# Mobile robot welder for utility workshops

**Who and why**
- Water and district heating utilities weld brackets, pipe supports and frames in small batches, and can't find enough welders.
- They buy by tender, keep equipment for many years and repair it themselves.

**Product**
- A six-axis collaborative robot arm with a MIG torch, on a push cart that carries its welding equipment.
- 300 a year. Middle of the market: price counts in the tender, but so do repairs.

**Performance**
- 10 kg payload at the tool flange, 1400 mm reach.
- Every joint reaches 100°/s in free moves.
- Repeatability ±0.1 mm.
- Welds at 300 A, six minutes in ten.
- A welder teaches it by leading it by hand.

**Cart**
- Passes a 900 mm clear doorway, cords included.
- At most 300 kg ready to weld; one person pushes it, with the handle 900 to 1200 mm high.
- Doesn't tip on a level floor with the loaded arm stretched out to any side.

**Safety and surroundings**
- People work beside it: ISO 10218.
- An emergency stop ends both motion and arc. The loaded arm stays up without power.
- Grinding dust, spatter and splashes: arm to IP54.

**Must fit**
- Tool face ISO 9409-1-50-4-M6.
- 380 V three-phase supply, 32 A.
- 1.2 mm wire on 15 kg spools, 270 mm across.
- Shielding gas from the workshop's own cylinder.

**Repair**
- A failed joint drive is exchanged in the utility's workshop with hand tools.
- Any arm fits any cart.

**Maker**
- A machine builder with a few fitters at benches and no assembly line.
- Tooling has to pay back on one year's 300 stations.

The designer's answer:

**What the arm has to hold**

I read the 10 kg the hard way: on top of a torch and mount of about 4 kg. With links of 700 and 586 mm and wrist offsets of 114 and 106 mm, the flange face gets furthest from the shoulder when the wrist is turned diagonally: 1286 + √(114² + 106²) = 1442 mm. The payload alone then asks 10 × 9.81 × 1.44 = 141 N m. Arm and torch add about 210, so the shoulder must hold roughly 352 N m without a time limit. The same sum gives about 153 N m at the elbow and 31 at the first wrist.

**Where the arm stands**

In the middle of a 1120 mm cart, the arm would lose 560 mm of its reach before it passed the front edge. I put it 120 mm behind that edge, on a 12 mm steel deck at 700 mm, and let the welding equipment stand behind it as ballast.

Seen from the front, the worst tip is to the left, because the arm stands 82 mm left of centre. With the castors turned inward, the wheels stand 260 mm from the middle, so the arm's axis is 178 mm inside the edge. The overturning moment is 352/9.81 − 38 × 0.178 = 29 kg·m. Frame, feeder, cooler and power source hold against it with about 105 × 0.26 + 26 × 0.45 + 16 × 0.435 + 45 × 0.082 = 50 kg·m.

**Six joints from three sizes**

One joint size throughout would be simplest to stock. But the bought gear, bearing and motor parts weigh 5.5 kg in the shoulder's size and 0.85 kg in the wrist's. Three large wrists would add 14 kg at about 1.3 m, or 180 N m, and the shoulder has only 33 to spare. So base and shoulder share one module, the elbow has its own, and the three wrists share a third.

Planetary gears lose on accuracy: 3 arcminutes of backlash is 1.2 mm at 1.4 m. I use cup-type strain wave gears with frameless 48 V motors. Lasting torque is motor × ratio × efficiency:

- base and shoulder: 4.3 × 120 × 0.75 = 387, rated 385 N m
- elbow: 1.8 × 120 × 0.75 = 162, rated 160 N m
- wrists: 0.45 × 100 × 0.69 = 31 N m

Peaks are 485, 204 and 70 N m. A crossed roller bearing in each joint carries the tilting load. At a friction of 0.15, the shoulder's eight M6 output screws grip with 8 × 14 kN × 0.15 × 0.038 m = 638 N m, and its eight M5 case screws with 8 × 10 kN × 0.15 × 0.061 m = 732 N m. But 10 kN on a head's 33 mm² presses the cast ledge with 300 MPa, above A356's yield, so the case screws need hardened washers, which the model lacks.

For repeatability, each joint has a magnetic encoder on its motor and another on its output. A ground steel tube, pressed into the output flange, carries the output's angle back through the hollow rotor. The same tube shields the wires.

**Staying up without power**

A friction brake for 3.8 N m, with two faces at 20 mm radius and a friction of 0.35, needs 3.8 / (2 × 0.35 × 0.02) = 270 N of spring, which a magnet must hold off all day. Instead, a 5 mm pin drops between the four points of a steel star on the rotor. Its spring gives 2.7 N, and the solenoid holds it up with 1.5 W. The star sits in a sprung clutch, so a pin that falls at speed brakes the joint instead of breaking something. The clutch holds 3.8 × 120 = 456 N m at the shoulder, 204 at the elbow and 65 at the wrists.

The price is play. The rotor can turn about 72° between two points, and up to 90° if the pin first lands on one, which is 0.75° at the shoulder. Stretched out, the flange can settle by about 31 mm when the power goes, the torch's tip, 724 mm further out, by about 60, and both by more if the clutch slips. That can crush a hand, so each drive needs a second pin, 45° out of step with the first, which halves the two to about 16 and 30 mm. Room for it has to be found, and contact tests must show whether a hand bears the rest.

**Links and housings**

At 300 stations a year, a die-casting tool for each housing won't pay back. The T-shaped housings are sand cast in A356, each round one core, and three patterns serve all six joints. Walls are 6 mm at the shoulder and 4 mm elsewhere, and 5 and 3.5 mm where they are bored for the drive. Bores, ledges and faces are machined.

The upper tube is cast too, because it tapers from 121 to 110 mm, flares again and carries a flange. Even 485 N m at its 110 mm waist, with a 5 mm wall, gives only 12 MPa, where A356 bears about 60 in fatigue. The straight forearm is drawn 6061 tube, 88 × 3.5 mm, bonded and pinned to its ends. Round inner parts are turned, and flat metal ones cut by laser. One rubber collar, pressed in a simple two-part mould, hides the shoulder screws.

The cart is sawn square tube with laser-cut plate, MIG welded in a jig and powder coated. Its castors carry 4 × 150 kg.

**The torch and the hand**

A straight torch beside the flange would swing its tip on a circle of 88 mm radius whenever the last joint turned. A neck bent by 35° brings the tip back onto the flange axis, 724 mm out, so that joint turns the torch almost about the wire's end. I buy the neck whole: water cooled, 350 A. A laminate liner and a ceramic dowel keep welding current out of the arm.

The teaching grip stands on a force sensor on the flange axis. The torch is bracketed to the mount below that sensor, so its weight doesn't disturb the hand's signal. For the same reason, the sensor doesn't feel a bump on the torch. So the controller stops the arm when a joint's motor current jumps, at a threshold that contact tests must set. Laser scanners that see all round the cart must also slow it before anyone comes within the torch's reach, to a speed found by the same tests. Where they sit, and how cords and gas hose keep out of their view, has to be worked out. The model that follows has no scanners, second pins or case screw washers yet, nor an enabling switch and emergency stop at the grip, and mustn't be released without them.

**Cables**

Power and a CAN pair run from drive board to drive board through the hollow joints, and twist between rubber grommets. The torch lead is 32 mm thick and can't follow through an 18 mm bore, so it is strapped outside. The robot's program must keep the joints within its slack, which costs part of their range.

The emergency stop has two channels. It opens the power source's stop input at once, brakes the motors, then cuts the 48 V and drops the pins.

**Building and repairing it**

Each drive is closed by its own keeper screws, so a fitter can run it in and calibrate it on the bench. The boards, 89 and 64 mm across, pass the ledge bores of at least 90 and 65 mm. A drive therefore slides into its housing whole and is screwed from the cap's side. It comes out by cap, plugs and case screws, with gear and encoders untouched. The piece bolted to its output comes out with it, because the output screws lie inside the gear. That makes the spare larger, at the elbow by the whole bonded forearm and the first wrist's housing, and I accept it for seams without screws.

The foot takes four M8 bolts and two dowels, one in a hole and one in a slot, so that arms and carts interchange.

**Check against the brief**

- Payload and reach: reach is met, payload not shown yet, even with its centre at the flange face. Reach is 700 + 586 + 114 = 1400 mm to the last axis. The shoulder has 9% in hand, the elbow 4% and the first wrist nothing. As the masses are estimates, arm, torch and lead must be weighed; a joint that then falls short needs a stronger drive or a lighter torch. Elbow and first wrist are still to be tested under full load, and the gear maker must confirm the ratings for flanges made to fit my housings. A load centred further out must be lighter.
- 100°/s: joints are rated at 120 and 180°/s. Lifting the full load at 100°/s takes 352 × 1.75 / 0.75 = 820 W, or 17 A. The longest stretched lift, about 130° from the floor to upright, takes 1.3 s. A fuse that passed 20 A for one second would cut it short, and would leave only 3 A for the motors' losses and the boards. So the fuse passes 25 A for two seconds, which leaves them 8 A and hardly warms the wires. To be tested.
- Repeatability: to be tested. Full payload should sag the flange by some 2.7 mm, so teach with the load on.
- 300 A at 60%: met by the ratings, with a power source and torch for 350 A.
- Hand teaching: provided by grip and sensor; its feel is to be tested.
- Doorway: met without the scanners, which must add less than 70 mm. With the cords bulging out by 90 mm on one side and the castors turned out on the other, it is about 830 mm.
- Mass: met, about 240 kg by estimate. Handle: met, 1080 mm. Whether one person can start and steer it is to be tested.
- Tipping: met at rest, 50 against 29 kg·m. Hard stops are to be tested.
- Stop: met for the arc, by the two channels. For motion it isn't shown: when the loaded arm sinks stretched out, only 485 − 352 = 133 N m is left to brake it, and the pins drop after half a second. The stopping time must be worked out, and that delay or the speed set to suit. Holding: the torque is met by calculation, but the settling isn't safe without the second pins. How far the clutch slips is to be tested.
- ISO 10218: not met until scanners, second pins and, at the grip, an enabling switch and emergency stop are in, and then to be tested together with the contact stop. Contact forces at the long torch need most care.
- IP54: to be tested.
- Tool face, supply, spool and gas: met. The heaviest phase carries 30 A.
- Drive exchange: possible with hand tools; the time is to be tested. Any arm on any cart: met.
- Life: the hours of gears, bearings and twisting wires have yet to be worked out.
- Price: not costed, nor is the payback of patterns, mould and jig on 300 stations.

design.py (build123d, millimetres) builds the pieces and their assembly, and ends with product, the parts list, where each made piece names the folder of its shop programs. Part 1 of 5:

FILE: design.py
"""Cart-mounted welding cobot: a six-axis 10 kg arm with a long MIG torch on a push cart."""

from collections import defaultdict
from dataclasses import dataclass
from functools import cache
from math import cos, pi, radians, sin, tan

from build123d import *


# ---------------------------------------------------------------- Arm
UPPER_ARM, FOREARM, WRIST_OFFSET = 700, 586, 159
POSE = (0, -114, 105.5, -98.5, -87, -105)  # the controller's angles, J1 to J6
LIMITS = ((-175, 175), (-265, 85), (-160, 160), (-265, 85), (-175, 175), (-175, 175))
SEAM = 0.5  # running gap between two housings
FIT = 0.04  # play of a pilot or a bonded seat
GEAR_FIT, CLOSE_FIT = 0.01, 0.02  # play of the pilots (H6/h5) and of the bonded seats that centre a gear or an encoder
K5, TUBE_PRESS = 0.01, 0.025  # oversize of a ground bearing seat, and of a cable tube in its reamed flange
SPIGOT_H, RECESS_H, PILOT_H = 2.5, 3, 1.5
LEAD_IN, CAST_STOCK = 0.5, 2.5
PITCH = {2: 0.4, 2.5: 0.45, 3: 0.5, 4: 0.7, 5: 0.8, 6: 1, 8: 1.25, 10: 1.5}
CLEAR = {2.5: 2.9, 3: 3.4, 4: 4.5, 5: 5.5, 6: 6.6, 8: 9, 10: 11}
CAP_HEAD = {3: (5.5, 2.5), 4: (7, 3), 5: (8.5, 4), 6: (10, 5), 8: (13, 6)}  # ISO 4762: head, key
BUTTON_HEAD = {2.5: (4.7, 1.4, 1.5), 3: (5.7, 1.65, 2), 6: (10.5, 3.3, 4)}  # ISO 7380: head, height, key


@dataclass(frozen=True)
class Rear:
    """Shaft, brake, encoder and board sizes. The shoulder and elbow joints share theirs"""
    name: str
    tube_d: float
    tube_bore: float
    shaft_bore: float
    journal: float
    rotor_seat: float
    bearing: str
    bearing_d: float
    bearing_w: float
    seal_d: float
    seal_w: float
    star_r: float
    ring_d: float
    stud_r: float
    lead_r: float
    board_d: float  # no wider than the motor can, so that it passes the housing's ledge and leaves the case screws free
    bundle: float
    clutch_d: float
    clutch_room: float  # the disc spring's fitted height
    circlip: tuple  # DIN 471: groove diameter, thickness, width
    tube_seal: tuple  # outside diameter, width
    nonius: tuple  # iC-MU encoder rings: a pole's width on the outer track, distance to the inner track
    ring_lip: float  # thickness of the motor ring over the shaft's end, where its inner track needs that room

    cam_seat = property(lambda s: s.journal - 1)
    flats = property(lambda s: s.journal - 2.5)
    pin_r = property(lambda s: s.star_r - 0.5)
    clip_z = property(lambda s: CLUTCH_TOP + s.clutch_room)
    clip_top = property(lambda s: s.clip_z + s.circlip[1])
    ring_thread = property(lambda s: (s.tube_d - 1, 0.5))
    reader_r = property(lambda s: POLE_PAIRS * s.nonius[0] / pi - s.nonius[1] / 2)
    shaft_end = property(lambda s: MOTOR_RING_TOP - s.ring_lip - 0.2)


LARGE = Rear("Large", tube_d=22, tube_bore=18, shaft_bore=23, journal=30, rotor_seat=34, bearing="6806", bearing_d=42, bearing_w=7,
             seal_d=37, seal_w=4, star_r=31, ring_d=44, stud_r=38, lead_r=37, board_d=89, bundle=4.5,
             clutch_d=46, clutch_room=1.2, circlip=(28.6, 1.5, 3.5), tube_seal=(28, 4), nonius=(2, 4), ring_lip=0)
SMALL = Rear("Small", tube_d=14, tube_bore=12, shaft_bore=15, journal=20, rotor_seat=22.5, bearing="6704", bearing_d=27, bearing_w=4,
             seal_d=25, seal_w=3, star_r=22, ring_d=29, stud_r=27, lead_r=26.5, board_d=64, bundle=3.1,
             clutch_d=29.5, clutch_room=0.8, circlip=(19, 1.2, 2.6), tube_seal=(20, 3), nonius=(1.28, 3.6), ring_lip=1)


@dataclass(frozen=True)
class Module:
    """One size of joint. z runs from the face that the joint drives to its cap; the housing's branch points along x."""
    name: str
    rear: Rear
    d: float
    length: float
    branch_z: float
    branch_x: float
    branch_d: float
    branch_root: float
    blend: float
    cap_d: float
    cap_h: float
    cap_screw: float
    cap_circle: float
    wall: float
    end_wall: float
    bore: float
    ledge_t: float
    pilot: float
    dowel: tuple  # diameter, length, depth in the driven face
    flange_t: float
    hub_d: float
    hub_top: float
    race_d: float
    race_depth: float  # half of a roller's diagonal
    roller_w: float
    gear: int
    ratio: int
    cup_d: float
    cup_l: float
    boss_d: float
    boss_t: float
    spline_d: float
    spline_w: float
    plate_t: float
    stator_d: float
    rotor_d: float
    stack_z: float
    stack_l: float
    overhang: float
    can_d: float
    can_flange: float
    deck: float
    out_screws: tuple  # count, thread, length, circle
    cup_screws: tuple
    case_screws: tuple
    case_dowel: float  # length of the dowel from the gear spacer to the housing's ledge
    keeper: float  # length of the screws that keep the drive closed outside its housing
    clutch_spring: tuple  # thickness, free height, newtons as fitted
    motor_nm: float
    motor_amps: float
    rated: float
    peak: float
    speed: float

    rim = property(lambda s: s.length - s.cap_h)
    roller_top = property(lambda s: s.flange_t + s.roller_w)
    spline_z = property(lambda s: s.roller_top + s.cup_l)
    spline_top = property(lambda s: s.spline_z + s.spline_w)
    can_z = property(lambda s: s.spline_top + s.plate_t)
    ledge_z = property(lambda s: s.can_z + s.can_flange)
    ledge_top = property(lambda s: s.ledge_z + s.ledge_t)
    seal_z = property(lambda s: s.spline_top + 1)
    front_bearing = property(lambda s: s.seal_z + s.rear.seal_w)
    rear_bearing = property(lambda s: s.stack_z + s.stack_l + 1)
    can_floor = property(lambda s: s.rear_bearing + s.overhang)
    ledge_bore = property(lambda s: s.can_d + 1)
    seal_seat = property(lambda s: s.bore - 4)
    flange_d = property(lambda s: s.seal_seat - 10)


SHOULDER = Module("Shoulder", LARGE, d=146, length=182, branch_z=100, branch_x=84, branch_d=146, branch_root=140, blend=8,
                  cap_d=124, cap_h=5, cap_screw=3, cap_circle=135,
                  wall=6, end_wall=14, bore=136, ledge_t=10, pilot=40, dowel=(5, 20, 7), flange_t=7, hub_d=30, hub_top=31, race_d=96, race_depth=5.5, roller_w=16,
                  gear=40, ratio=120, cup_d=102, cup_l=34, boss_d=64, boss_t=6, spline_d=110, spline_w=17, plate_t=4,
                  stator_d=104, rotor_d=62, stack_z=88, stack_l=36, overhang=6.5, can_d=111, can_flange=4, deck=138,
                  out_screws=(8, 6, 30, 76), cup_screws=(8, 8, 20, 50), case_screws=(8, 5, 80, 122), case_dowel=40, keeper=70, clutch_spring=(0.8, 1.9, 500),
                  motor_nm=4.3, motor_amps=15, rated=385, peak=485, speed=120)
ELBOW = Module("Elbow", LARGE, d=113, length=144, branch_z=80, branch_x=66, branch_d=116, branch_root=102, blend=7,
               cap_d=93, cap_h=5, cap_screw=3, cap_circle=103,
               wall=4, end_wall=12, bore=106, ledge_t=8, pilot=40, dowel=(5, 20, 7), flange_t=4, hub_d=26, hub_top=22, race_d=76, race_depth=4, roller_w=12,
               gear=32, ratio=120, cup_d=82, cup_l=28, boss_d=52, boss_t=5, spline_d=88, spline_w=14, plate_t=2.5,
               stator_d=85, rotor_d=52, stack_z=72, stack_l=18, overhang=6.5, can_d=89, can_flange=2.5, deck=103,
               out_screws=(8, 5, 20, 60), cup_screws=(10, 6, 16, 40), case_screws=(8, 4, 65, 97), case_dowel=30, keeper=55, clutch_spring=(0.7, 1.6, 220),
               motor_nm=1.8, motor_amps=12, rated=160, peak=204, speed=180)
WRIST = Module("Wrist", SMALL, d=85, length=114, branch_z=62, branch_x=52, branch_d=85, branch_root=81, blend=6,
               cap_d=69, cap_h=4, cap_screw=2.5, cap_circle=77,
               wall=4, end_wall=9, bore=78, ledge_t=6, pilot=25, dowel=(3, 12, 4), flange_t=4, hub_d=17, hub_top=18, race_d=53, race_depth=3, roller_w=12,
               gear=17, ratio=100, cup_d=43, cup_l=20, boss_d=34, boss_t=3, spline_d=60, spline_w=6.5, plate_t=3.5,
               stator_d=60, rotor_d=35, stack_z=53, stack_l=13, overhang=4.5, can_d=64, can_flange=3, deck=76.5,
               out_screws=(6, 4, 20, 40), cup_screws=(8, 5, 12, 25), case_screws=(6, 3, 45, 70.5), case_dowel=24, keeper=40, clutch_spring=(0.5, 1.1, 130),
               motor_nm=0.45, motor_amps=3, rated=31, peak=70, speed=180)
MODULES = (SHOULDER, SHOULDER, ELBOW, WRIST, WRIST, WRIST)
CAP_BOSS_H, CAP_T, CAP_FLANGE, GASKET_T, GASKET_ROOM = 10, 1.5, 1.2, 0.5, 0.4
# The notches on the two sides of each seam meet when the arm stands upright: J2 and J4 at -90 degrees, the others at 0.
MARK_D, MARK_L, MARK_DEPTH, MARK_ANGLE = 2, 4, 0.7, 270
CUP_ROOM = 1  # between the flexspline's closed end and the roller bearing's pilot
CASE_DOWEL_DEPTH, DOWEL_FLOAT = 6, 0.4  # a dowel's slot leaves it this much each way along the radius

# Brake, encoders and boards; heights are above the motor can's rear face
STAR_Z, STAR_T, STAR_POINTS, STAR_ROOT, STAR_TIP = 0.5, 2, 4, 9, 4
CLUTCH_T, CLUTCH_RECESS = 1.5, 1.5
CLUTCH_Z, CLUTCH_TOP = STAR_Z - CLUTCH_T, STAR_Z + STAR_T + CLUTCH_T
BOARD_Z, STUD_H, STUD_ANGLES, BOARD_T, SPACER_H, CABLE_PLATE_T = 10, 6, (90, 270, 25), 1.6, 3, 1.5
SHIM = (3, 6, 1)  # DIN 988: bore, diameter, thickness
READER_Z = BOARD_Z + BOARD_T + SHIM[2] + STUD_H
READER_H, AIR_GAP = 0.9, 0.4  # the encoder chip under a board, and from its face to its ring
MOTOR_RING_TOP, OUTPUT_RING_TOP = (z - READER_H - AIR_GAP for z in (BOARD_Z, READER_Z))
RING_T, RING_HUB, RING_PILOT, RING_THREAD_L, RING_RELIEF = 1.5, 2, 1.5, 3.5, 1
RING_SEAT = OUTPUT_RING_TOP - RING_THREAD_L
POLE_PAIRS = 32  # on a ring's outer track; the inner one has a pair less
CAPACITOR_AT, CAPACITOR_D = (14, 14), 8  # the small drive board's bus capacitor, which stands through a notch in the encoder board
GROMMET_H, CABLE_TUBE_WALL = 4, 2
STUD_THREADS = {STUD_H: (6, 5), BOARD_Z: (5, 5)}  # lengths of the male and the female thread
PLUG_ANGLES = {"J1": 135, "J2": 57, "J3": -38, "J4": 216, "J5": -66, "J6": 248}  # bus from the tube, bus from the branch, motor, brake, encoder, fused bus to the wrists
# A pin that rides on a point of the star is home in 2.8 ms (4.3 g, 2 mm); at full speed the gap between two points takes 3.3 ms to pass.
PIN_D, PIN_L, PIN_SHANK, PIN_Z, PIN_STROKE = 5, 9, (3, 5), 3, 2.5
PLUNGER_D, PLUNGER_L, PLUNGER_CONE, PLUNGER_PLAY, TAIL_D, KNOB = 6, 10, 2.2, 0.25, 2.5, (2, 9, 2)  # knob: thread, diameter, height
SPRING_D, SPRING_WIRE, SPRING_COILS, SPRING_FREE, SPRING_L = 3.2, 0.3, 6, 11, 6  # 1.4 N with the pin down, 2.7 N with it lifted
BRAKE_H, BRAKE_BASE_H, BRAKE_SCREWS, BRAKE_SINK = 13.5, 7, ((5.5, 8), (5.5, -8)), 3.2
BRAKE_DOWEL, BRAKE_DOWEL_X = (4, 6), 6
SOLENOID_D, SOLENOID_H, SOLENOID_THREAD, SOLENOID_NOSE = 13, 17, (9, 0.75), 3
PLUNGER_Z = PIN_Z + PIN_L
PLUNGER_TOP, KNOB_Z = PLUNGER_Z + PLUNGER_L, BRAKE_H + SOLENOID_H + PIN_STROKE

FOOT_D, FOOT_H, FOOT_FLANGE, FOOT_CONE_D, FOOT_CONE_H, FOOT_ROOM = 190, 80, 14, 182, 68, 136
FOOT_CIRCLE, FOOT_POCKET, FOOT_NOTCH = 170, 17, (24, 8, 82)  # notch: width, height, from this radius
FOOT_DOWELS = ((76, 32), (-76, -32))
SOCKET_Z, SOCKET_X, SOCKET_THREAD = 36, 77, (20, 1.5)
BASE_PLUG, TOOL_PLUG = (20, 27, 12, 30, 50), (12, 14, 8, 18, 32)  # thread, body, nose, height and reach of the angled plugs

TUBE_L = UPPER_ARM - SHOULDER.branch_x - ELBOW.branch_x
TUBE_ROOT, TUBE_WAIST, TUBE_WAIST_Z, TUBE_CUFF = 121, 110, 470, 24
TUBE_WALL, TUBE_FLANGE_D, TUBE_FLANGE_T, TUBE_MOUTH, TUBE_PILOT = 5, 142, 10, 64, 72
ROOT_SCREWS, CUFF_SCREWS = (12, 5, 18, 130), (8, 6, 20, 84)
ROOT_LEAN = 5  # the shoulder screws lean away from the tube, so that a straight driver stands clear of it
PAD_Z, PAD_SIZE, PAD_PROUD, PAD_PITCH = (127, 401), (84, 24), 1.5, 15
COLLAR_D, COLLAR_H, COLLAR_TOP = 149, 34, 126

BEND_X, FOREARM_D = 72, 88
BEND_DROP = SHOULDER.branch_x + SHOULDER.branch_z - ELBOW.branch_z - (WRIST_OFFSET - WRIST.branch_x - WRIST.branch_z)
BEND_WALL, BEND_FLOOR, FOREARM_WALL, FOREARM_SEAT, PLUG_L, BOND = 5, 10, 3.5, 82, 25, 0.1
BOND_PIN, BOND_PIN_AT, BOND_PIN_ANGLE = (5, 8), 14, 270  # on the forearm's top
END_RING_T = 6
FOREARM_L = FOREARM - BEND_X - WRIST.branch_x - END_RING_T
PLUG_D = FOREARM_SEAT - BOND
END_RING_FLOOR, WRIST_DOWEL_R = 11.5, 35

# Flange body, z from the last seam outward. Its face is ISO 9409-1-50-4-M6.
FLANGE_L, FLANGE_BASE_T, LIGHT_H, LIGHT_D, FLANGE_D, FLANGE_STEP = 44, 8, 5, 81, 78, 37
ISO_PILOT, ISO_RECESS, ISO_CIRCLE = 63, 31.5, 50
LIGHT_BORE, LIGHT_RING_H = 75.2, LIGHT_H - GASKET_ROOM
FLANGE_SCREWS, FLANGE_FLUTE, BUTTON_Z, BUTTON_SEAT = (8, 3, 30, 69.5), 8, 25, 37.5
FLANGE_NECK, FLANGE_ROOM, FLANGE_CEILING, FLANGE_HUB, END_BOARD_D, END_BOARD_CIRCLE = 75, 62, 32, 10, 60, 51

# ---------------------------------------------------------------- Tool, z from the flange face outward
TOOL_D, ADAPTER_T, MOUNT_FLANGE, MOUNT_D, MOUNT_END, MOUNT_FLAT = 80, 20, 32, 66, 120, 30
MOUNT_BORE, MOUNT_CIRCLE, SENSOR_CIRCLE, GRIP_CIRCLE = 44, 32, 56, 40
WINDOW_Z, WINDOW = 70, (62, 24)
SENSOR_END, GRIP_PLATE_D, GRIP_PLATE_T, GRIP_D, GRIP_END = 160, 72, 6, 20, 253
TORCH_X, TORCH_TIP, TORCH_BEND, NECK_D, NECK_WALL, NECK_R = 88, 724, 35, 24, 1.5, 100
BRACKET_W, CLAMP_Z, CLAMP_END, CLAMP_BORE, CLAMP_T, CLAMP_GAP, CLAMP_SCREW_Y = 60, 143, 172, 39, 30, 0.5, 24.5
BRACKET_OUTLINE = ((MOUNT_FLAT, 38), (48, 38), (55, 100), (55, CLAMP_Z), (TORCH_X - CLAMP_GAP, CLAMP_Z), (TORCH_X - CLAMP_GAP, CLAMP_END),
                   (38, CLAMP_END), (38, MOUNT_END - 2), (MOUNT_FLAT, MOUNT_END - 2))
BRACKET_SCREWS, BRACKET_GRIP = tuple((z, y) for z in (52, 92) for y in (-8, 8)), 9
BODY_D, BODY_FLARE, BODY_END, BODY_THREAD, BODY_BORE = 54, 62, 200, (36, 1.5), 28
BODY_NOSE, BODY_SHOULDER, LINER_END, TORCH_DOWEL = BODY_THREAD[0], CLAMP_Z - 2, CLAMP_END + 1, (5, 14)
NUT_D, NUT_Z, NUT_END, NUT_FLUTES = 60, 181, 220, 10
FERRULE_T, FERRULE_L, FERRULE_START, FERRULE_BORE, NECK_START = 8, 18, 168, 22, 203
KEY, KEY_Z, KEY_ANGLE, TORCH_DOWEL_R = (4, 6), 175.5, 270, 25  # the pins that clock the neck in the body, and the body in its bracket
NOZZLE_D, NOZZLE_L, SEAT_COLLAR, SEAT_GAP = 28, 68, 2, 3
SEAT_L, DIFFUSER_L, NOZZLE_THREAD, DIFFUSER_THREAD, DIFFUSER_SHANK, RUN_OUT = 24, 46, (24, 1), (10, 1), 9, 2
CORE_D, CORE_BORE, PIPE_D, PIPE_BORE, PIPE_Y, BRAZE_L, BRAZE_GAP = 8, 5, 4, 3, 6.75, 6, 0.1  # the copper tubes in the neck
HEAD_D, JACKET_WALL, JACKET_Z, WATER_ROOM, MICA_Z = 19, 0.5, -1, (10, 2, 10), (-12, 30)  # z from the nozzle's back; room: root, from, to
LEAD_D, LEAD_END, LEAD_SCREW_Z, LEAD_SCREW_ANGLES = 40, 137, 132, (0, 90, 270)
NECK_PLUG_D, NECK_PLUG_Z, NECK_PLUG_SHOULDER, NECK_PLUG_END = 22, 97, 138, 146
O_RING_Z, O_RING_ROOT, O_RING_CORD, WATER_Z, WATER_ROOT = (110, 121, 132), 19.6, 1.5, (115.5, 126.5), 18.5  # middles of the plug's grooves
NECK_BORE, SEAT_BORE = NECK_D - 2 * NECK_WALL, 20
BEND_CORNER = TORCH_TIP - TORCH_X / tan(radians(TORCH_BEND))
BEND_TANGENT = NECK_R * tan(radians(TORCH_BEND / 2))
NECK_LONG = BEND_CORNER - BEND_TANGENT - NECK_START
NECK_SHORT = TORCH_X / sin(radians(TORCH_BEND)) - BEND_TANGENT - NOZZLE_L - SEAT_COLLAR
CONDUIT_D, STRAP_W, STRAP_T = 32, 25, 2.5
UPPER_STRAP_Z, UPPER_HOLDER, FORE_STRAP_Z, FORE_HOLDER = 332, 118, 305, 80

# ---------------------------------------------------------------- Cart, y from its front face
CART_W, CART_L, CHASSIS_Z, RAIL, POST, RAIL_WALL, RAIL_R = 720, 1120, 150, 50, 40, 2.5, 4
DECK_Z, DECK_T, DECK_D, HANDLE_Z = 700, 12, 250, 1080
ARM_AT = (-82, 120)
BED_Z = CHASSIS_Z + RAIL
POST_L = DECK_Z - DECK_T - POST - BED_Z
ELBOW_R = 50  # outside radius of the handle's weld elbows
CROSS_Y, FLOOR_T, FLOOR_LAP = (225, 650), 3, 5
PANEL_T, WALL_T, PLATE_T, TAB = 1.5, 2, 8, 40
EDGE_BREAK = 0.3  # on both faces of deck, shelf and panels
FRONT_PANEL, FRONT_Z, FRONT_SCREWS = (636, 446), 426, tuple((x, y) for x in (-300, 300) for y in (-200, 200))
SIDE_PANEL, SIDE_Y, SIDE_Z = (840, 490), 665, 452
SIDE_SCREWS = (*((x, y) for x in (-395, 395) for y in (-162, 185)), (-175, -232), (175, -232))
CORD_HOLE, CORD_AT = 40, (-355, -198)
SLOT_W, SLOT_ROWS = 6, (147, 116, 85)
FRONT_SLOTS, SIDE_SLOTS = (68, 93), (80, 108)  # length, pitch
FRONT_SIGN, SIDE_SIGN, SIGN_T = (524, 146), (668, 158), 2
CHEVRON_Z, CHEVRON = (20, 82, 144), (52, 28)
SHELF, SHELF_AT, SHELF_T = (330, 820), (180, 663), 4
BEARER_X = 100  # from the shelf's middle, under the feeder's edges
SHELF_SCREWS = tuple((s * (BEARER_X + (POST + TAB) // 2), y) for s in (-1, 1) for y in (-385, -24, 385))
CASTOR_AT = tuple((x, y) for y in (70, CART_L - 70) for x in (-295, 295))
CASTOR_PLATE, CASTOR_BOLTS = (110, 120), tuple((x, y) for x in (-40, 40) for y in (-30, 30))
WHEEL_D, WHEEL_W, CASTOR_TRAIL, CASTOR_TOP_T = 100, 38, 35, 5
WELDER, WELDER_AT, COOLER, COOLER_AT = (280, 540, 557), (-178, 765), (240, 520, 380), (175, 740)
FEEDER_AT, TABLET_AT, BUTTON_BOX_AT = (190, 570), (-182, 755), (-275, 140)
FEEDER_BOLTS = ((60, 230), (60, 470), (-60, 470))
WELD_NUT = (10, 5)  # DIN 928 M6: across flats, height
CONTROLLER, CONTROLLER_AT, EARTH_AT = (245, 180, 44.5), (130, 145), (-100, 60)
BREAKER, BREAKER_AT, BREAKER_WINDOW = (150, 110, 90), (-180, 575), (124, 60)  # it hangs in the cabinet; its handles look through the wall into the open bay
STOP, STOP_WALL, STOP_L, STOP_GAP = 25, 3, 160, 2  # angles round the power source and the cooler
CONTROLLER_SCREWS, BREAKER_SCREWS = tuple((x, y) for x in (-131, 131) for y in (-80, 45)), tuple((x, y) for x in (-84, 84) for y in (-40, 40))
WALL_HOLES, WALL_HOLE_Z = (-290, -230, -150, -60), 250  # cable ways out of the cabinet


# ================================================================ Features that many pieces share
@dataclass(frozen=True)
class Holes:
    """Like holes that start on one face. kind: drill, tap, ream or flat; sink: a counterbore's diameter and depth."""
    name: str
    face: Plane
    spots: tuple
    d: float
    depth: float
    kind: str = "drill"
    sink: tuple = None
    fine: float = None
    tip: float = 140  # the drill's point angle

    pitch = property(lambda s: s.fine or PITCH[s.d])
    core = property(lambda s: s.d - s.pitch if s.kind == "tap" else s.d - 0.1 if s.kind == "ream" else s.d)
    core_depth = property(lambda s: s.depth + (1.7 * s.pitch if s.kind == "tap" else 0.7 if s.kind == "ream" else 0))
    point = property(lambda s: 0 if s.kind == "flat" else s.core / 2 / tan(radians(s.tip / 2)))


def polar(r, angle):
    return r * cos(radians(angle)), r * sin(radians(angle))


def circle_of(count, d, start=None):
    """Evenly spaced spots; they straddle the x axis unless a start angle is given."""
    return tuple(polar(d / 2, (180 / count if start is None else start) + 360 * k / count) for k in range(count))


def spots_of(screws):
    return circle_of(screws[0], screws[3])


def top(z):
    return Plane.XY.offset(z)


def under(z):
    return Plane((0, 0, z), x_dir=(1, 0, 0), z_dir=(0, 0, -1))


def side(r, angle=0, z=0):
    """A face that looks away from the z axis; its own x runs along that axis."""
    return Plane((*polar(r, angle), z), x_dir=(0, 0, 1), z_dir=(*polar(1, angle), 0))


def half_section(*corners):
    """The sketch of a turned shape from (diameter, z) corners; a third number chamfers that corner."""
    ring, points = [Vector(c[0] / 2, c[1]) for c in corners], []
    for k, (corner, here) in enumerate(zip(corners, ring)):
        neighbours = (ring[k - 1], ring[(k + 1) % len(ring)])
        points += [here + (n - here).normalized() * corner[2] for n in neighbours] if len(corner) > 2 else [here]
    with BuildSketch(Plane.XZ) as sketch:
        with BuildLine():
            Polyline(*points, close=True)
        make_face()
    return sketch.sketch


def ring_section(bore, d, z0, z1, edge=0):
    corners = ((bore, z0), (d, z0), (d, z1), (bore, z1))
    return half_section(*((*c, edge) if edge and c[0] else c for c in corners))


def hole_room(h):
    mouth = [(h.sink[0], 0), (h.sink[0], -h.sink[1]), (h.d, -h.sink[1])] if h.sink else [(h.d, 0)]
    pilot = [(h.core, -h.depth), (h.core, -h.core_depth)] if h.core < h.d else []
    with BuildPart() as room:
        revolve(half_section((0, 0), *mouth, (h.d, -h.depth), *pilot, (0, -h.core_depth - h.point)), Axis.Z)
    return room.part


def drill(*patterns):
    """Cuts the holes into the piece that is being built."""
    for h in patterns:
        room = hole_room(h)
        add([h.face.location * Pos(*spot) * room for spot in h.spots], mode=Mode.SUBTRACT)


def block(x, y, z, mode=Mode.ADD):
    """A box between two values on each axis."""
    with Locations((x[0], y[0], z[0])):
        Box(x[1] - x[0], y[1] - y[0], z[1] - z[0], align=Align.MIN, mode=mode)


def peg(face, d, length, spots=((0, 0),), mode=Mode.ADD):
    """Cylinders that stand on a face."""
    with Locations(*(face.location * Pos(*spot, length / 2) for spot in spots)):
        Cylinder(d / 2, abs(length), mode=mode)


def radial_slot(face, spot, width):
    """A dowel in it only clocks the piece, which a pilot or another dowel centres"""
    middle = Vector(spot)
    with BuildSketch(face) as slot:
        SlotCenterPoint(middle, middle + middle.normalized() * DOWEL_FLOAT, width)
    return slot.sketch


def zero_mark(face, d, *angles):
    """Short notches in the rim of a round face."""
    return Holes("zero mark", face, tuple(polar((d + MARK_D) / 2 - MARK_DEPTH, angle) for angle in angles or (MARK_ANGLE,)), MARK_D, MARK_L, "flat")


def threads_of(*patterns):
    """The tapped holes of a piece, as the product lists them."""
    return [{"male": False, "d": h.d, "pitch": h.pitch, "from": list(h.face.from_local_coords((*s, -h.sink[1] if h.sink else 0))),
             "to": list(h.face.from_local_coords((*s, -h.depth)))} for h in patterns if h.kind == "tap" for s in h.spots]


def thread(male, d, pitch, z0, z1):
    return {"male": male, "d": d, "pitch": pitch, "from": [0, 0, z0], "to": [0, 0, z1]}


# ================================================================ Links
def branch_face(m):
    return side(m.branch_x, 0, m.branch_z)


def driven_holes(m, face, wall):
    """What a joint's output is screwed to: threads, a dowel and the cable way"""
    screw = m.out_screws[1]
    return [Holes("output screws", face, spots_of(m.out_screws), screw, wall + 2.2 * PITCH[screw], "tap"),
            Holes("output dowel", face, ((m.out_screws[3] / 2, 0),), m.dowel[0], m.dowel[2], "ream"),
            Holes("cable way", face, ((0, 0),), m.rear.tube_bore, wall + 1)]


def recess_section(d, z):
    return half_section((0, z), (d + 2 * LEAD_IN, z), (d, z - LEAD_IN), (d, z - RECESS_H), (0, z - RECESS_H))


def branch_pilot(m):
    return TUBE_PILOT if m is ELBOW else m.pilot


def branch_holes(m):
    face = branch_face(m)
    way = Holes("cable way", face, ((0, 0),), m.rear.tube_bore, m.branch_x - m.can_d / 2 + 1)
    if m is ELBOW:
        return [Holes("tube screws", face, spots_of(CUFF_SCREWS), CUFF_SCREWS[1], m.end_wall + 2.2, "tap"),
                Holes("tube dowel", face, ((CUFF_SCREWS[3] / 2, 0),), m.dowel[0], m.dowel[2], "ream"), way]
    holes = [*driven_holes(m, face, m.end_wall)[:2], way]
    if m is SHOULDER:
        return [*holes, Holes("tube dowel", face, ((0, ROOT_SCREWS[3] / 2),), m.dowel[0], m.dowel[2], "ream")]
    return [*holes, Holes("forearm dowel", face, ((WRIST_DOWEL_R, 0),), 5, 6, "ream")]


def tube_dowel_slot():
    """Opposite the reamed hole, for the upper tube's second dowel"""
    return radial_slot(branch_face(SHOULDER), (0, -ROOT_SCREWS[3] / 2), SHOULDER.dowel[0] + CLOSE_FIT)


def root_screw_faces(joint_face=Plane.XY, height=0):
    """A face square to each of the shoulder screws, so far along it from the joint between housing and upper tube."""
    count, _, _, circle = ROOT_SCREWS
    return [Plane(joint_face.location * Rot(0, 0, 360 * (k + 0.5) / count) * Pos(circle / 2, 0) * Rot(0, ROOT_LEAN, 0) * Pos(0, 0, height)) for k in range(count)]


def rim_holes(m):
    return [Holes("cap screws", top(m.rim), circle_of(4, m.cap_circle), m.cap_screw, 6, "tap"),
            Holes("screw seats", top(m.rim), spots_of(m.case_screws), 2 * m.case_screws[1] + 1, m.rim - m.ledge_top, "flat")]


def keeper_spots(m):
    """Between the case screws, on their circle."""
    count, circle = m.case_screws[0], m.case_screws[3]
    return circle_of(3, circle, 0) if count % 4 else circle_of(2, circle, 90)


def case_spots(m):
    return spots_of(m.case_screws) + keeper_spots(m)


def case_holes(m, face, depth, spots=None):
    """The long screws pass through ledge, can, plate, circular spline and spacer into the roller bearing; the keeper screws start at the can."""
    return Holes("case screws", face, spots or case_spots(m), CLEAR[m.case_screws[1]], depth)


def case_dowel_spot(m):
    return -m.case_screws[3] / 2, 0


def case_dowel_hole(m, face, depth):
    """One dowel is pressed into the roller bearing, one into the housing's ledge. They clock the rings between, and share the gear's reaction with the screws."""
    return Holes("case dowel", face, (case_dowel_spot(m),), m.case_screws[1], depth, "ream")


def dowel_slot(m, z):
    """The pilots alone centre the rings, so each takes its dowel in a slot along the radius."""
    return radial_slot(top(z), case_dowel_spot(m), m.case_screws[1] + CLOSE_FIT)


def branch_size(m, x):
    return m.branch_root + (m.branch_d - m.branch_root) * x / m.branch_x


def housing_jig_holes(m):
    leaning = root_screw_faces(branch_face(m), LEAD_IN) if m is SHOULDER else []
    return [case_holes(m, top(m.ledge_top), m.ledge_t + 0.5, spots_of(m.case_screws)), case_dowel_hole(m, under(m.ledge_z), m.ledge_t + 4),
            Holes("keeper heads", under(m.ledge_z), keeper_spots(m), m.case_screws[3] - m.ledge_bore + 1.5, m.case_screws[1] + 0.5, tip=118),
            *(Holes("tube screw", face, ((0, 0),), ROOT_SCREWS[1], 10.5, "tap") for face in leaning)]


def housing_marks(m):
    """The wrist housings have a second notch, a quarter turn from zero."""
    on_barrel = (-MARK_ANGLE, 90 - MARK_ANGLE) if m is WRIST else (-MARK_ANGLE,)
    return zero_mark(under(SEAM), m.d, *on_barrel), zero_mark(branch_face(m), m.branch_d, 0 if m is ELBOW else MARK_ANGLE)


@cache
def housing_skin(m):
    """Barrel and branch with the blend between them, longer than the piece at all three ends."""
    spare = 15
    with BuildPart() as skin:
        with Locations(Pos(0, 0, m.length / 2) * Rot(0, 0, 180)):
            Cylinder(m.d / 2, m.length + 2 * spare)
        with Locations(side(0, 0, m.branch_z)):
            Cone(m.branch_root / 2, branch_size(m, m.branch_x + spare) / 2, m.branch_x + spare, align=(Align.CENTER, Align.CENTER, Align.MIN))
        fillet(skin.edges().filter_by(GeomType.BSPLINE), m.blend)
    return skin.part


@cache
def housing_room(m, past=1):
    """The hollow as cast: barrel and branch, parted by the ledge that the joint is screwed to"""
    inside, rough, depth = m.d - 2 * m.wall, m.bore - 2 * CAST_STOCK, m.branch_x - m.end_wall
    below, above, throat = m.ledge_z - CAST_STOCK, m.ledge_top + 1.5, m.ledge_bore - 2 * CAST_STOCK
    with BuildPart() as barrel:
        revolve(Rot(0, 0, 180) * half_section((0, -past), (rough, -past), (rough, below), (throat, below), (throat, above), (inside, above),
                                              (inside, m.rim + past), (0, m.rim + past)), Axis.Z)
        fillet(barrel.edges().filter_by(GeomType.CIRCLE).filter_by_position(Axis.Z, below - 1, above + 1).sort_by(SortBy.RADIUS)[-2:], 2.5)
    with BuildPart() as room:
        with Locations(side(0, 0, m.branch_z)):
            Cone(m.branch_root / 2 - m.wall, branch_size(m, depth) / 2 - m.wall, depth, align=(Align.CENTER, Align.CENTER, Align.MIN))
        fillet(room.edges().filter_by(GeomType.CIRCLE).sort_by(Axis.X)[-1], 3)
        add(barrel.part)
        revolve(ring_section(throat, 2 * m.d, below, above), Axis.Z, mode=Mode.SUBTRACT)
        with BuildSketch(top(m.rim - CAP_BOSS_H)):
            with PolarLocations(m.cap_circle / 2 + 5, 4, 45):
                SlotCenterToCenter(10, m.cap_screw + 3.5)
        extrude(amount=CAP_BOSS_H + CAST_STOCK, mode=Mode.SUBTRACT)
    return room.part


def housing(m):
    with BuildPart() as part:
        add(housing_skin(m))
        block((-m.d, m.branch_x), (-m.d, m.d), (SEAM, m.rim), Mode.INTERSECT)
        add(housing_room(m), mode=Mode.SUBTRACT)
        revolve(half_section((0, 0), (m.bore + 2, 0), (m.bore, 1), (m.bore, m.ledge_z), (m.ledge_bore, m.ledge_z), (m.ledge_bore, m.ledge_top + 2), (0, m.ledge_top + 2)),
                Axis.Z, mode=Mode.SUBTRACT)
        revolve(branch_face(m).location * recess_section(branch_pilot(m), 0), branch_face(m).location.z_axis, mode=Mode.SUBTRACT)
        drill(*branch_holes(m), *rim_holes(m), *housing_jig_holes(m), *housing_marks(m))
        if m is SHOULDER:
            extrude(tube_dowel_slot(), amount=-m.dowel[2], mode=Mode.SUBTRACT)
    return part.part


def cap_holes(m, sink=None):
    return Holes("cap screws", top(m.cap_h), circle_of(4, m.cap_circle), CLEAR[m.cap_screw], m.cap_h, sink=sink)


def cap_sink(m):
    head, height, _ = BUTTON_HEAD[m.cap_screw]
    return head + 0.3, round(height, 1)


def cap(m):
    rim, seat = m.d - 2.8, GASKET_ROOM + CAP_FLANGE
    with BuildPart() as part:
        revolve(half_section((0, m.cap_h), (m.cap_d - 0.2, m.cap_h, 0.3), (m.cap_d - 0.2, seat), (rim, seat), (rim, GASKET_ROOM),
                             (m.cap_d - 3, GASKET_ROOM), (m.cap_d - 3, m.cap_h - CAP_T), (0, m.cap_h - CAP_T)), Axis.Z)
        drill(cap_holes(m))
    return part.part


def cap_ring(m):
    """Its skirt stands on the housing and so sets the gasket's squeeze."""
    seat = GASKET_ROOM + CAP_FLANGE
    with BuildPart() as part:
        revolve(half_section((m.cap_d, m.cap_h, 0.3), (m.d, m.cap_h, m.cap_h - 3), (m.d, 0), (m.d - 2.4, 0), (m.d - 2.4, seat), (m.cap_d, seat)), Axis.Z)
        drill(cap_holes(m, cap_sink(m)))
    return part.part


def cap_gasket(m):
    with BuildPart() as part:
        with BuildSketch():
            Circle(m.d / 2 - 1.3)
            Circle(m.cap_d / 2, mode=Mode.SUBTRACT)
            with Locations(*circle_of(4, m.cap_circle)):
                Circle(m.cap_screw / 2 + 0.05, mode=Mode.SUBTRACT)
        extrude(amount=GASKET_T)
    return part.part


FOOT_TOP_HOLES = [*driven_holes(SHOULDER, top(FOOT_H), SHOULDER.end_wall),
                  Holes("foot bolts", top(FOOT_FLANGE), circle_of(4, FOOT_CIRCLE), CLEAR[8], FOOT_FLANGE + 0.5)]
FOOT_POCKETS = Holes("bolt pockets", top(FOOT_CONE_H), circle_of(4, FOOT_CIRCLE), FOOT_POCKET, FOOT_CONE_H - FOOT_FLANGE, "flat")
FOOT_HOLE_AT, FOOT_SLOT_AT = ((x, -y) for x, y in FOOT_DOWELS)
FOOT_DOWEL_HOLE = Holes("foot dowel", under(0), (FOOT_HOLE_AT,), 8, 9, "ream")
FOOT_MARK = zero_mark(top(FOOT_H), SHOULDER.d)
FOOT_SOCKET_HOLE = Holes("socket", side(FOOT_D / 2, 180, SOCKET_Z), ((0, 0),), SOCKET_THREAD[0], 34, "tap", (30, FOOT_D / 2 - SOCKET_X), SOCKET_THREAD[1])


@cache
def foot_blank(stock=0):
    """The foot as cast, with draft on the flange's rim and in the hollow."""
    ceiling = FOOT_H - SHOULDER.end_wall
    with BuildPart() as part:
        revolve(half_section((FOOT_ROOM, -stock), (FOOT_D, -stock), (FOOT_D - 1, FOOT_FLANGE), (FOOT_CONE_D, FOOT_FLANGE), (SHOULDER.d + 0.6, FOOT_CONE_H),
                             (SHOULDER.d, FOOT_H + stock), (0, FOOT_H + stock), (0, ceiling), (FOOT_ROOM - 8, ceiling)), Axis.Z)
        rounds = part.edges().filter_by(GeomType.CIRCLE)
        fillet(rounds.filter_by_position(Axis.Z, ceiling - 0.1, ceiling + 0.1), 6)
        fillet(part.edges().filter_by(GeomType.CIRCLE).filter_by_position(Axis.Z, FOOT_FLANGE - 0.1, FOOT_FLANGE + 0.1).sort_by(SortBy.RADIUS)[-1], 2)
    return part.part


def foot_dowel_slot():
    """For the deck's second dowel, so that any arm fits any cart"""
    return radial_slot(FOOT_DOWEL_HOLE.face, FOOT_SLOT_AT, FOOT_DOWEL_HOLE.d + CLOSE_FIT)


def make_foot():
    width, height, start = FOOT_NOTCH
    with BuildPart() as part:
        add(foot_blank())
        revolve(recess_section(SHOULDER.pilot, FOOT_H), Axis.Z, mode=Mode.SUBTRACT)
        with BuildSketch():
            with PolarLocations(start + width, 4):
                SlotCenterToCenter(width, width)
        extrude(amount=height, mode=Mode.SUBTRACT)
        drill(*FOOT_TOP_HOLES, FOOT_POCKETS, FOOT_DOWEL_HOLE, FOOT_SOCKET_HOLE, FOOT_MARK)
        extrude(foot_dowel_slot(), amount=-FOOT_DOWEL_HOLE.depth, mode=Mode.SUBTRACT)
    return part.part


def tube_size(z):
    return TUBE_ROOT + (TUBE_WAIST - TUBE_ROOT) * z / TUBE_WAIST_Z


def tube_section(wall, z0, z1):
    """The upper tube narrows to its waist and flares to the elbow's cuff."""
    cuff, waist = ELBOW.branch_d / 2 - wall, (TUBE_WAIST / 2 - wall, TUBE_WAIST_Z)
    with BuildSketch(Plane.XZ) as sketch:
        with BuildLine():
            taper = Line((tube_size(z0) / 2 - wall, z0), waist)
            flare = TangentArc(waist, (cuff, TUBE_L - TUBE_CUFF), tangent=taper % 1)
            Polyline(flare @ 1, (cuff, z1), (0, z1), (0, z0), taper @ 0)
        make_face()
        if wall:
            fillet(sketch.vertices().group_by(Axis.Y)[-1].sort_by(Axis.X)[-1], 3)
    return sketch.sketch


def pad_face(z):
    return side(tube_size(z) / 2 + PAD_PROUD, 0, z)


def root_seat(d):
    """A corner of the flange's back, which is a cone square to the shoulder screws."""
    return d, TUBE_FLANGE_T / cos(radians(ROOT_LEAN)) - (d - ROOT_SCREWS[3]) / 2 * tan(radians(ROOT_LEAN))


TUBE_DOWEL_HOLES = Holes("shoulder dowels", under(0), circle_of(2, ROOT_SCREWS[3], 0), 5, 6, "ream")
TUBE_ROOT_HOLES = [*(Holes("shoulder screw", face, ((0, 0),), CLEAR[ROOT_SCREWS[1]], TUBE_FLANGE_T + 1) for face in root_screw_faces(height=TUBE_FLANGE_T + 0.2)), TUBE_DOWEL_HOLES]
TUBE_CUFF_HOLES = [Holes("elbow screws", top(TUBE_L), spots_of(CUFF_SCREWS), CLEAR[CUFF_SCREWS[1]], TUBE_FLANGE_T + 2),
                   Holes("elbow dowel", top(TUBE_L), (polar(CUFF_SCREWS[3] / 2, 90),), 5, 6, "ream")]
PAD_HOLES = [Holes("pad threads", pad_face(z), tuple((k * PAD_PITCH, 0) for k in (-1, 0, 1)), 4, 6, "tap") for z in PAD_Z]
TUBE_SEAT_D = CUFF_SCREWS[3] + 12


@cache
def upper_tube_skin(stock=0):
    with BuildPart() as skin:
        revolve(Rot(0, 0, 180) * tube_section(0, -stock, TUBE_L + stock), Axis.Z)
        for z in PAD_Z:
            with BuildSketch(pad_face(z).offset(-5)):
                RectangleRounded(PAD_SIZE[0] + 6, PAD_SIZE[1] + 6, 9)
            with BuildSketch(pad_face(z)):
                RectangleRounded(PAD_SIZE[0] - 4, PAD_SIZE[1] - 4, 4)
            loft()
    return skin.part


@cache
def upper_tube_room(start):
    """The cored hollow. A boss behind each pad keeps its threads blind"""
    with BuildPart() as room:
        revolve(Rot(0, 0, 180) * tube_section(TUBE_WALL, start, TUBE_L - TUBE_FLANGE_T - 1.5), Axis.Z)
        for z in PAD_Z:
            with BuildSketch(pad_face(z).offset(-5)):
                SlotCenterToCenter(2 * PAD_PITCH, 30)
            with BuildSketch(pad_face(z).offset(-10.5)):
                SlotCenterToCenter(2 * PAD_PITCH, 8)
            loft(mode=Mode.SUBTRACT)
    return room.part


def make_upper_tube():
    seat = TUBE_L - TUBE_FLANGE_T
    with BuildPart() as part:
        add(upper_tube_skin())
        revolve(half_section((TUBE_WAIST, 0), (TUBE_FLANGE_D, 0), root_seat(TUBE_FLANGE_D), root_seat(TUBE_WAIST)), Axis.Z)
        revolve(half_section((0, TUBE_L), (TUBE_PILOT - FIT, TUBE_L), (TUBE_PILOT - FIT, TUBE_L + SPIGOT_H, 0.3), (0, TUBE_L + SPIGOT_H)), Axis.Z)
        add(upper_tube_room(-1), mode=Mode.SUBTRACT)
        peg(top(seat), TUBE_SEAT_D, -3, mode=Mode.SUBTRACT)
        peg(top(seat - 3), TUBE_MOUTH, 20, mode=Mode.SUBTRACT)
        drill(*TUBE_ROOT_HOLES, *TUBE_CUFF_HOLES, *PAD_HOLES)
    return part.part


COLLAR_INSIDE = ((TUBE_FLANGE_D - 2.9, 0), (TUBE_FLANGE_D - 3.2, COLLAR_H / 2), (tube_size(COLLAR_H) - 2.4, COLLAR_H - 3), (tube_size(COLLAR_H) - 2.6, COLLAR_H))  # its lip is 2% under the tube

def make_collar():
    """Rubber, stretched over the upper tube's flange; it hides the shoulder screws."""
    with BuildPart() as part:
        revolve(half_section(*COLLAR_INSIDE, (COLLAR_TOP, COLLAR_H), (COLLAR_D - 0.6, COLLAR_H / 2), (COLLAR_D, 0)), Axis.Z)
    return part.part


@cache
def bend_body(wall=0):
    """A loft of circles that swing through a quarter turn, from the elbow's seam down to the forearm."""
    circles, steps = [], 6
    for k in range(steps + 1):
        s, c = sin(radians(90 * k / steps)), cos(radians(90 * k / steps))
        inner = Vector(BEND_X - (BEND_X - ELBOW.d / 2) * c, 0, -(BEND_DROP - FOREARM_D / 2) * s)
        outer = Vector(BEND_X - (BEND_X + ELBOW.d / 2) * c, 0, -(BEND_DROP + FOREARM_D / 2) * s)
        across = (inner - outer).normalized()
        plane = Plane((inner + outer) / 2, x_dir=across, z_dir=Vector(0, 1, 0).cross(across))
        with BuildSketch(plane) as circle:
            Circle((inner - outer).length / 2 - (wall and wall + FOREARM_WALL * (1 - c) ** 2))
        circles.append(circle.sketch)
    with BuildPart() as part:
        loft(circles)
    return part.part


BEND_END = side(BEND_X, 0, -BEND_DROP)
BEND_BORE = FOREARM_D - 2 * (BEND_WALL + FOREARM_WALL) - 1
BEND_HOLES = driven_holes(ELBOW, top(0), BEND_FLOOR)
BEND_MARK = zero_mark(top(0), ELBOW.d, MARK_ANGLE - 180)
BEND_TO_FOREARM = BEND_END.location * Rot(0, 0, 180)


def bond_pin_hole(d, z, frame=Location()):
    """A pin through each bonded plug sets the wrist's axis parallel to the elbow's, and backs up the bond"""
    return Holes("bond pin", Plane(frame * side(d / 2, BOND_PIN_ANGLE, z).location), ((0, 0),), *BOND_PIN, "ream")


BEND_PIN_HOLE = bond_pin_hole(PLUG_D, BOND_PIN_AT, BEND_TO_FOREARM)
FOREARM_PIN_HOLES = [bond_pin_hole(FOREARM_D, z) for z in (BOND_PIN_AT, FOREARM_L - BOND_PIN_AT)]


@cache
def bend_room(past=1):
    with BuildPart() as room:
        add(bend_body(BEND_WALL))
        split(bisect_by=top(-BEND_FLOOR), keep=Keep.BOTTOM)
        peg(BEND_END.offset(-1), BEND_BORE, PLUG_L + 1 + past)
    return room.part


def make_elbow_bend():
    with BuildPart() as part:
        add(bend_body())
        revolve(BEND_END.location * half_section((0, -1), (PLUG_D, -1), (PLUG_D, PLUG_L, 0.3), (0, PLUG_L)), BEND_END.location.z_axis)
        add(bend_room(), mode=Mode.SUBTRACT)
        revolve(recess_section(ELBOW.pilot, 0), Axis.Z, mode=Mode.SUBTRACT)
        drill(*BEND_HOLES, BEND_PIN_HOLE, BEND_MARK)
    return part.part


def make_forearm_tube():
    bore, depth = FOREARM_D - 2 * FOREARM_WALL, PLUG_L + 1
    with BuildPart() as part:
        revolve(half_section((FOREARM_SEAT, 0, LEAD_IN), (FOREARM_D, 0), (FOREARM_D, FOREARM_L), (FOREARM_SEAT, FOREARM_L, LEAD_IN), (FOREARM_SEAT, FOREARM_L - depth),
                             (bore, FOREARM_L - depth - 1), (bore, depth + 1), (FOREARM_SEAT, depth)), Axis.Z)
        drill(*FOREARM_PIN_HOLES)
    return part.part


END_RING_HOLES = [Holes("wrist screws", top(0), spots_of(WRIST.out_screws), CLEAR[WRIST.out_screws[1]], END_RING_FLOOR + 0.5),
                  Holes("wrist dowel", top(0), ((WRIST_DOWEL_R, 0),), 5, 6.5, "ream")]
END_RING_PIN_HOLE = bond_pin_hole(PLUG_D, -END_RING_T - BOND_PIN_AT)


def make_forearm_end_ring():
    """Its rim makes the double seam. Six screws through its floor pull the first wrist housing against its face; its plug is bonded and pinned into the forearm"""
    back, hollow, way, pilot = -END_RING_T - PLUG_L, FOREARM_SEAT - 8, LARGE.tube_bore, WRIST.pilot - FIT
    with BuildPart() as part:
        revolve(half_section((way, SPIGOT_H, LEAD_IN), (pilot, SPIGOT_H, LEAD_IN), (pilot, 0), (FOREARM_D, 0, LEAD_IN), (FOREARM_D, -END_RING_T, 0.3), (PLUG_D, -END_RING_T),
                             (PLUG_D, back, 1), (hollow, back), (hollow, -END_RING_FLOOR, 2), (way, -END_RING_FLOOR, LEAD_IN)), Axis.Z)
        drill(*END_RING_HOLES, END_RING_PIN_HOLE)
    return part.part


END_BOARD_SPOTS = tuple(polar(END_BOARD_CIRCLE / 2, angle) for angle in (22.5, 157.5, 247.5))  # between the lamps
FLANGE_BASE_HOLES = [*driven_holes(WRIST, under(0), FLANGE_HUB)[:2],
                     Holes("flange screws", under(0), spots_of(FLANGE_SCREWS), 3, FLANGE_BASE_T + 1.1, "tap"),
                     Holes("board screws", under(0), tuple((x, -y) for x, y in END_BOARD_SPOTS), 3, FLANGE_HUB + 1.1, "tap")]
FLANGE_MARK = zero_mark(under(0), WRIST.d, MARK_ANGLE - 90)


def make_flange_base():
    with BuildPart() as part:
        revolve(half_section((WRIST.pilot, 0, LEAD_IN), (WRIST.d, 0, 0.3), (WRIST.d, FLANGE_BASE_T, 1.5), (FLANGE_ROOM - FIT, FLANGE_BASE_T),
                             (FLANGE_ROOM - FIT, FLANGE_HUB, LEAD_IN), (SMALL.tube_bore, FLANGE_HUB, LEAD_IN), (SMALL.tube_bore, RECESS_H), (WRIST.pilot, RECESS_H)), Axis.Z)
        drill(*FLANGE_BASE_HOLES, FLANGE_MARK)
    return part.part


def make_light_ring():
    with BuildPart() as part:
        revolve(half_section((LIGHT_BORE, 0), (LIGHT_D, 0), (LIGHT_D, LIGHT_RING_H, 1.2), (LIGHT_BORE, LIGHT_RING_H, LEAD_IN)), Axis.Z)
    return part.part


def make_light_ring_gasket():
    with BuildPart() as part:
        with BuildSketch():
            Circle(LIGHT_D / 2)
            Circle(LIGHT_BORE / 2, mode=Mode.SUBTRACT)
        extrude(amount=GASKET_T)
    return part.part


TOOL_FACE_HOLES = [Holes("tool threads", top(FLANGE_L), circle_of(4, ISO_CIRCLE), 6, 8.5, "tap"),
                   Holes("tool dowel", top(FLANGE_L), (polar(ISO_CIRCLE / 2, 90),), 6, 6, "ream"),
                   Holes("flange screws", top(FLANGE_STEP), spots_of(FLANGE_SCREWS), CLEAR[3], FLANGE_STEP - FLANGE_BASE_T + 0.5, sink=(6, 4))]
FLANGE_FLUTES = Holes("flutes beside the screws", top(FLANGE_L), spots_of(FLANGE_SCREWS), FLANGE_FLUTE, FLANGE_L - FLANGE_STEP, "flat")
FLANGE_PORTS = [Holes("port", side(FLANGE_D / 2, angle, BUTTON_Z), ((0, 0),), 12, 11, "tap", (15, FLANGE_D / 2 - BUTTON_SEAT), 1) for angle in (0, 90, 270)]
LIGHT_SLOT = 10  # windows behind the light ring, one for each lamp


def make_tool_flange():
    neck_top = FLANGE_BASE_T + LIGHT_H
    with BuildPart() as part:
        revolve(half_section((FLANGE_ROOM, FLANGE_BASE_T, LEAD_IN), (FLANGE_NECK, FLANGE_BASE_T, 0.3), (FLANGE_NECK, neck_top), (FLANGE_D, neck_top), (FLANGE_D, FLANGE_STEP, LEAD_IN),
                             (ISO_PILOT - FIT, FLANGE_STEP), (ISO_PILOT - FIT, FLANGE_L, LEAD_IN), (ISO_RECESS, FLANGE_L, LEAD_IN), (ISO_RECESS, FLANGE_L - 6), (0, FLANGE_L - 6),
                             (0, FLANGE_CEILING), (FLANGE_ROOM, FLANGE_CEILING)), Axis.Z)
        with BuildSketch(top(FLANGE_BASE_T)):
            with PolarLocations(FLANGE_SCREWS[3] / 2, FLANGE_SCREWS[0]):
                Rectangle(12, LIGHT_SLOT)
        extrude(amount=LIGHT_H - 0.5, mode=Mode.SUBTRACT)
        drill(*TOOL_FACE_HOLES, FLANGE_FLUTES, *FLANGE_PORTS)
    return part.part


def make_end_board():
    with BuildPart() as part:
        with BuildSketch():
            Circle(END_BOARD_D / 2)
            Circle(4, mode=Mode.SUBTRACT)
            with Locations(*END_BOARD_SPOTS):
                Circle(1.6, mode=Mode.SUBTRACT)
        extrude(amount=BOARD_T)
    return part.part


# ================================================================ Inside a joint, made pieces
def output_flange_holes(m):
    return [Holes("output screws", under(0), spots_of(m.out_screws), CLEAR[m.out_screws[1]], m.flange_t + 0.5),
            Holes("output dowel", under(0), ((m.out_screws[3] / 2, 0),), m.dowel[0], m.flange_t + 1, "ream")]


def output_flange(m, stock=0):
    """Pilots in the driven link, carries the cable tube, and centres bearing and flexspline on its hub. The lip seal runs on its rim.
    The pressed tube swells the hub by 0.01 to 0.015, which leaves it a pilot's play."""
    r, hub_top, land, seat = m.rear, m.hub_top, m.flange_t - 0.5, m.rear.tube_d - 2 * stock
    with BuildPart() as part:
        revolve(half_section((r.tube_bore, -SPIGOT_H, LEAD_IN), (m.pilot - FIT, -SPIGOT_H, LEAD_IN), (m.pilot - FIT, 0), (m.flange_d, 0, 0.3), (m.flange_d, land, LEAD_IN),
                             (m.race_d - 2, land), (m.race_d - 2, m.flange_t), (m.hub_d - CLOSE_FIT, m.flange_t), (m.hub_d - CLOSE_FIT, hub_top, LEAD_IN),
                             (seat, hub_top, 0.3 + stock), (seat, m.flange_t), (r.tube_bore, m.flange_t)), Axis.Z)
        drill(*output_flange_holes(m))
    return part.part


def tube_relief(m):
    d, pitch = m.rear.ring_thread
    return d - 1.5 * pitch, m.deck + RING_SEAT, m.deck + RING_SEAT + RING_RELIEF


def cable_tube(m, stock=0):
    """Shields the wires from the rotor and takes the output's angle back to its encoder. Ground in one setting and pressed into the flange,
    it runs true within 0.03 mm, and stands 0.5 mm clear of the rotor shaft all along."""
    r, end, seat = m.rear, m.deck + OUTPUT_RING_TOP, m.deck + RING_SEAT
    d, bore, nose = r.tube_d - CLOSE_FIT + 2 * stock, r.tube_d - 2 * CABLE_TUBE_WALL, r.ring_thread[0]
    tight, (root, low, high) = max(d, r.tube_d + TUBE_PRESS), tube_relief(m)
    with BuildPart() as part:
        revolve(half_section((bore, m.flange_t), (tight, m.flange_t, LEAD_IN + stock), (tight, m.hub_top), (bore, m.hub_top)), Axis.Z)
        revolve(half_section((bore, m.hub_top), (d, m.hub_top), (d, seat, 0.15 + stock), (nose, seat), (nose, end, 0.3), (bore, end)), Axis.Z)
        revolve(ring_section(root, d, low, high), Axis.Z, mode=Mode.SUBTRACT)
    return part.part


def spacer_holes(m):
    return case_holes(m, top(m.spline_z + PILOT_H), m.cup_l + PILOT_H + 0.5)


def gear_spacer(m):
    with BuildPart() as part:
        revolve(ring_section(m.spline_d, m.bore - 0.4, m.roller_top, m.spline_z + PILOT_H, LEAD_IN), Axis.Z)
        drill(spacer_holes(m))
        for z in (m.roller_top, m.spline_z + PILOT_H):
            extrude(dowel_slot(m, z), amount=CASE_DOWEL_DEPTH + 0.5, both=True, mode=Mode.SUBTRACT)
    return part.part


def bearing_plate_holes(m):
    return case_holes(m, top(m.can_z), m.plate_t + PILOT_H + 0.5)


def bearing_plate(m):
    """Closes the gear's grease room round the rotor shaft, and holds the shaft seal and the rotor's front bearing."""
    r, front = m.rear, m.spline_top - PILOT_H
    boss_top = m.front_bearing + r.bearing_w
    with BuildPart() as part:
        revolve(half_section((r.seal_d, m.seal_z, 0.3), (m.spline_d, m.seal_z), (m.spline_d, front, 0.3), (m.bore - 0.4, front, 0.3), (m.bore - 0.4, m.can_z, 0.3),
                             (m.stator_d - GEAR_FIT, m.can_z), (m.stator_d - GEAR_FIT, m.can_z + PILOT_H, 0.3), (r.bearing_d + 5, m.can_z + PILOT_H), (r.bearing_d + 5, boss_top, 0.3),
                             (r.bearing_d + CLOSE_FIT, boss_top, 0.3), (r.bearing_d + CLOSE_FIT, m.front_bearing), (r.seal_d, m.front_bearing)), Axis.Z)
        drill(bearing_plate_holes(m))
        extrude(dowel_slot(m, front), amount=m.can_z - front, mode=Mode.SUBTRACT)
    return part.part


def brake_place(r):
    return Rot(0, 0, 180) * Pos(r.pin_r, 0)


def stud_spots(r):
    return tuple(polar(r.stud_r, angle) for angle in STUD_ANGLES)


def can_holes(m):
    r, deck, through = m.rear, top(m.deck), m.deck - m.can_floor + 1.1
    return [Holes("studs and brake", deck, stud_spots(r) + tuple((-r.pin_r - x, y) for x, y in BRAKE_SCREWS), 3, through, "tap"),
            Holes("motor leads", deck, ((r.lead_r, 0),), round(r.bundle + 3.2), through),
            Holes("brake dowel", deck, ((-r.pin_r - BRAKE_DOWEL_X, 0),), BRAKE_DOWEL[0], through, "ream")]


def can_flange_holes(m):
    return case_holes(m, under(m.can_z), m.can_flange + 0.5)


def can_recess(m):
    """Inner and outer diameter of the room for the end windings."""
    return m.rear.bearing_d + 5, m.stator_d - 2


def motor_can_blank(m):
    r, spring_seat, stack_end = m.rear, m.rear_bearing + m.rear.bearing_w + 1, m.stack_z + m.stack_l
    with BuildPart() as part:
        revolve(half_section((m.stator_d, m.can_z, LEAD_IN), (m.bore - 0.4, m.can_z, 0.3), (m.bore - 0.4, m.ledge_z, LEAD_IN), (m.can_d, m.ledge_z), (m.can_d, m.deck, LEAD_IN),
                             (r.clutch_d + 2, m.deck, 0.3), (r.clutch_d + 2, m.deck - CLUTCH_RECESS), (r.journal + 2, m.deck - CLUTCH_RECESS, 0.3),
                             (r.journal + 2, spring_seat), (r.bearing_d, spring_seat), (r.bearing_d, m.rear_bearing, 0.3),
                             (m.stator_d - 2, m.rear_bearing), (m.stator_d - 2, stack_end), (m.stator_d, stack_end)), Axis.Z)
    return part.part


def motor_can(m):
    with BuildPart() as part:
        add(motor_can_blank(m))
        revolve(ring_section(*can_recess(m), m.rear_bearing, m.can_floor), Axis.Z, mode=Mode.SUBTRACT)
        drill(can_flange_holes(m), *can_holes(m))
        extrude(dowel_slot(m, m.can_z), amount=m.can_flange, mode=Mode.SUBTRACT)
    return part.part


def shaft_flats(m):
    """Spans of the two pairs of flats, which drive the wave generator and the brake's clutch plates."""
    return (m.spline_z, m.spline_top - 1), (m.deck + CLUTCH_Z, m.deck + m.rear.shaft_end)


def clip_groove(m):
    return m.rear.circlip[0], m.deck + m.rear.clip_z - 0.1, m.deck + m.rear.clip_top
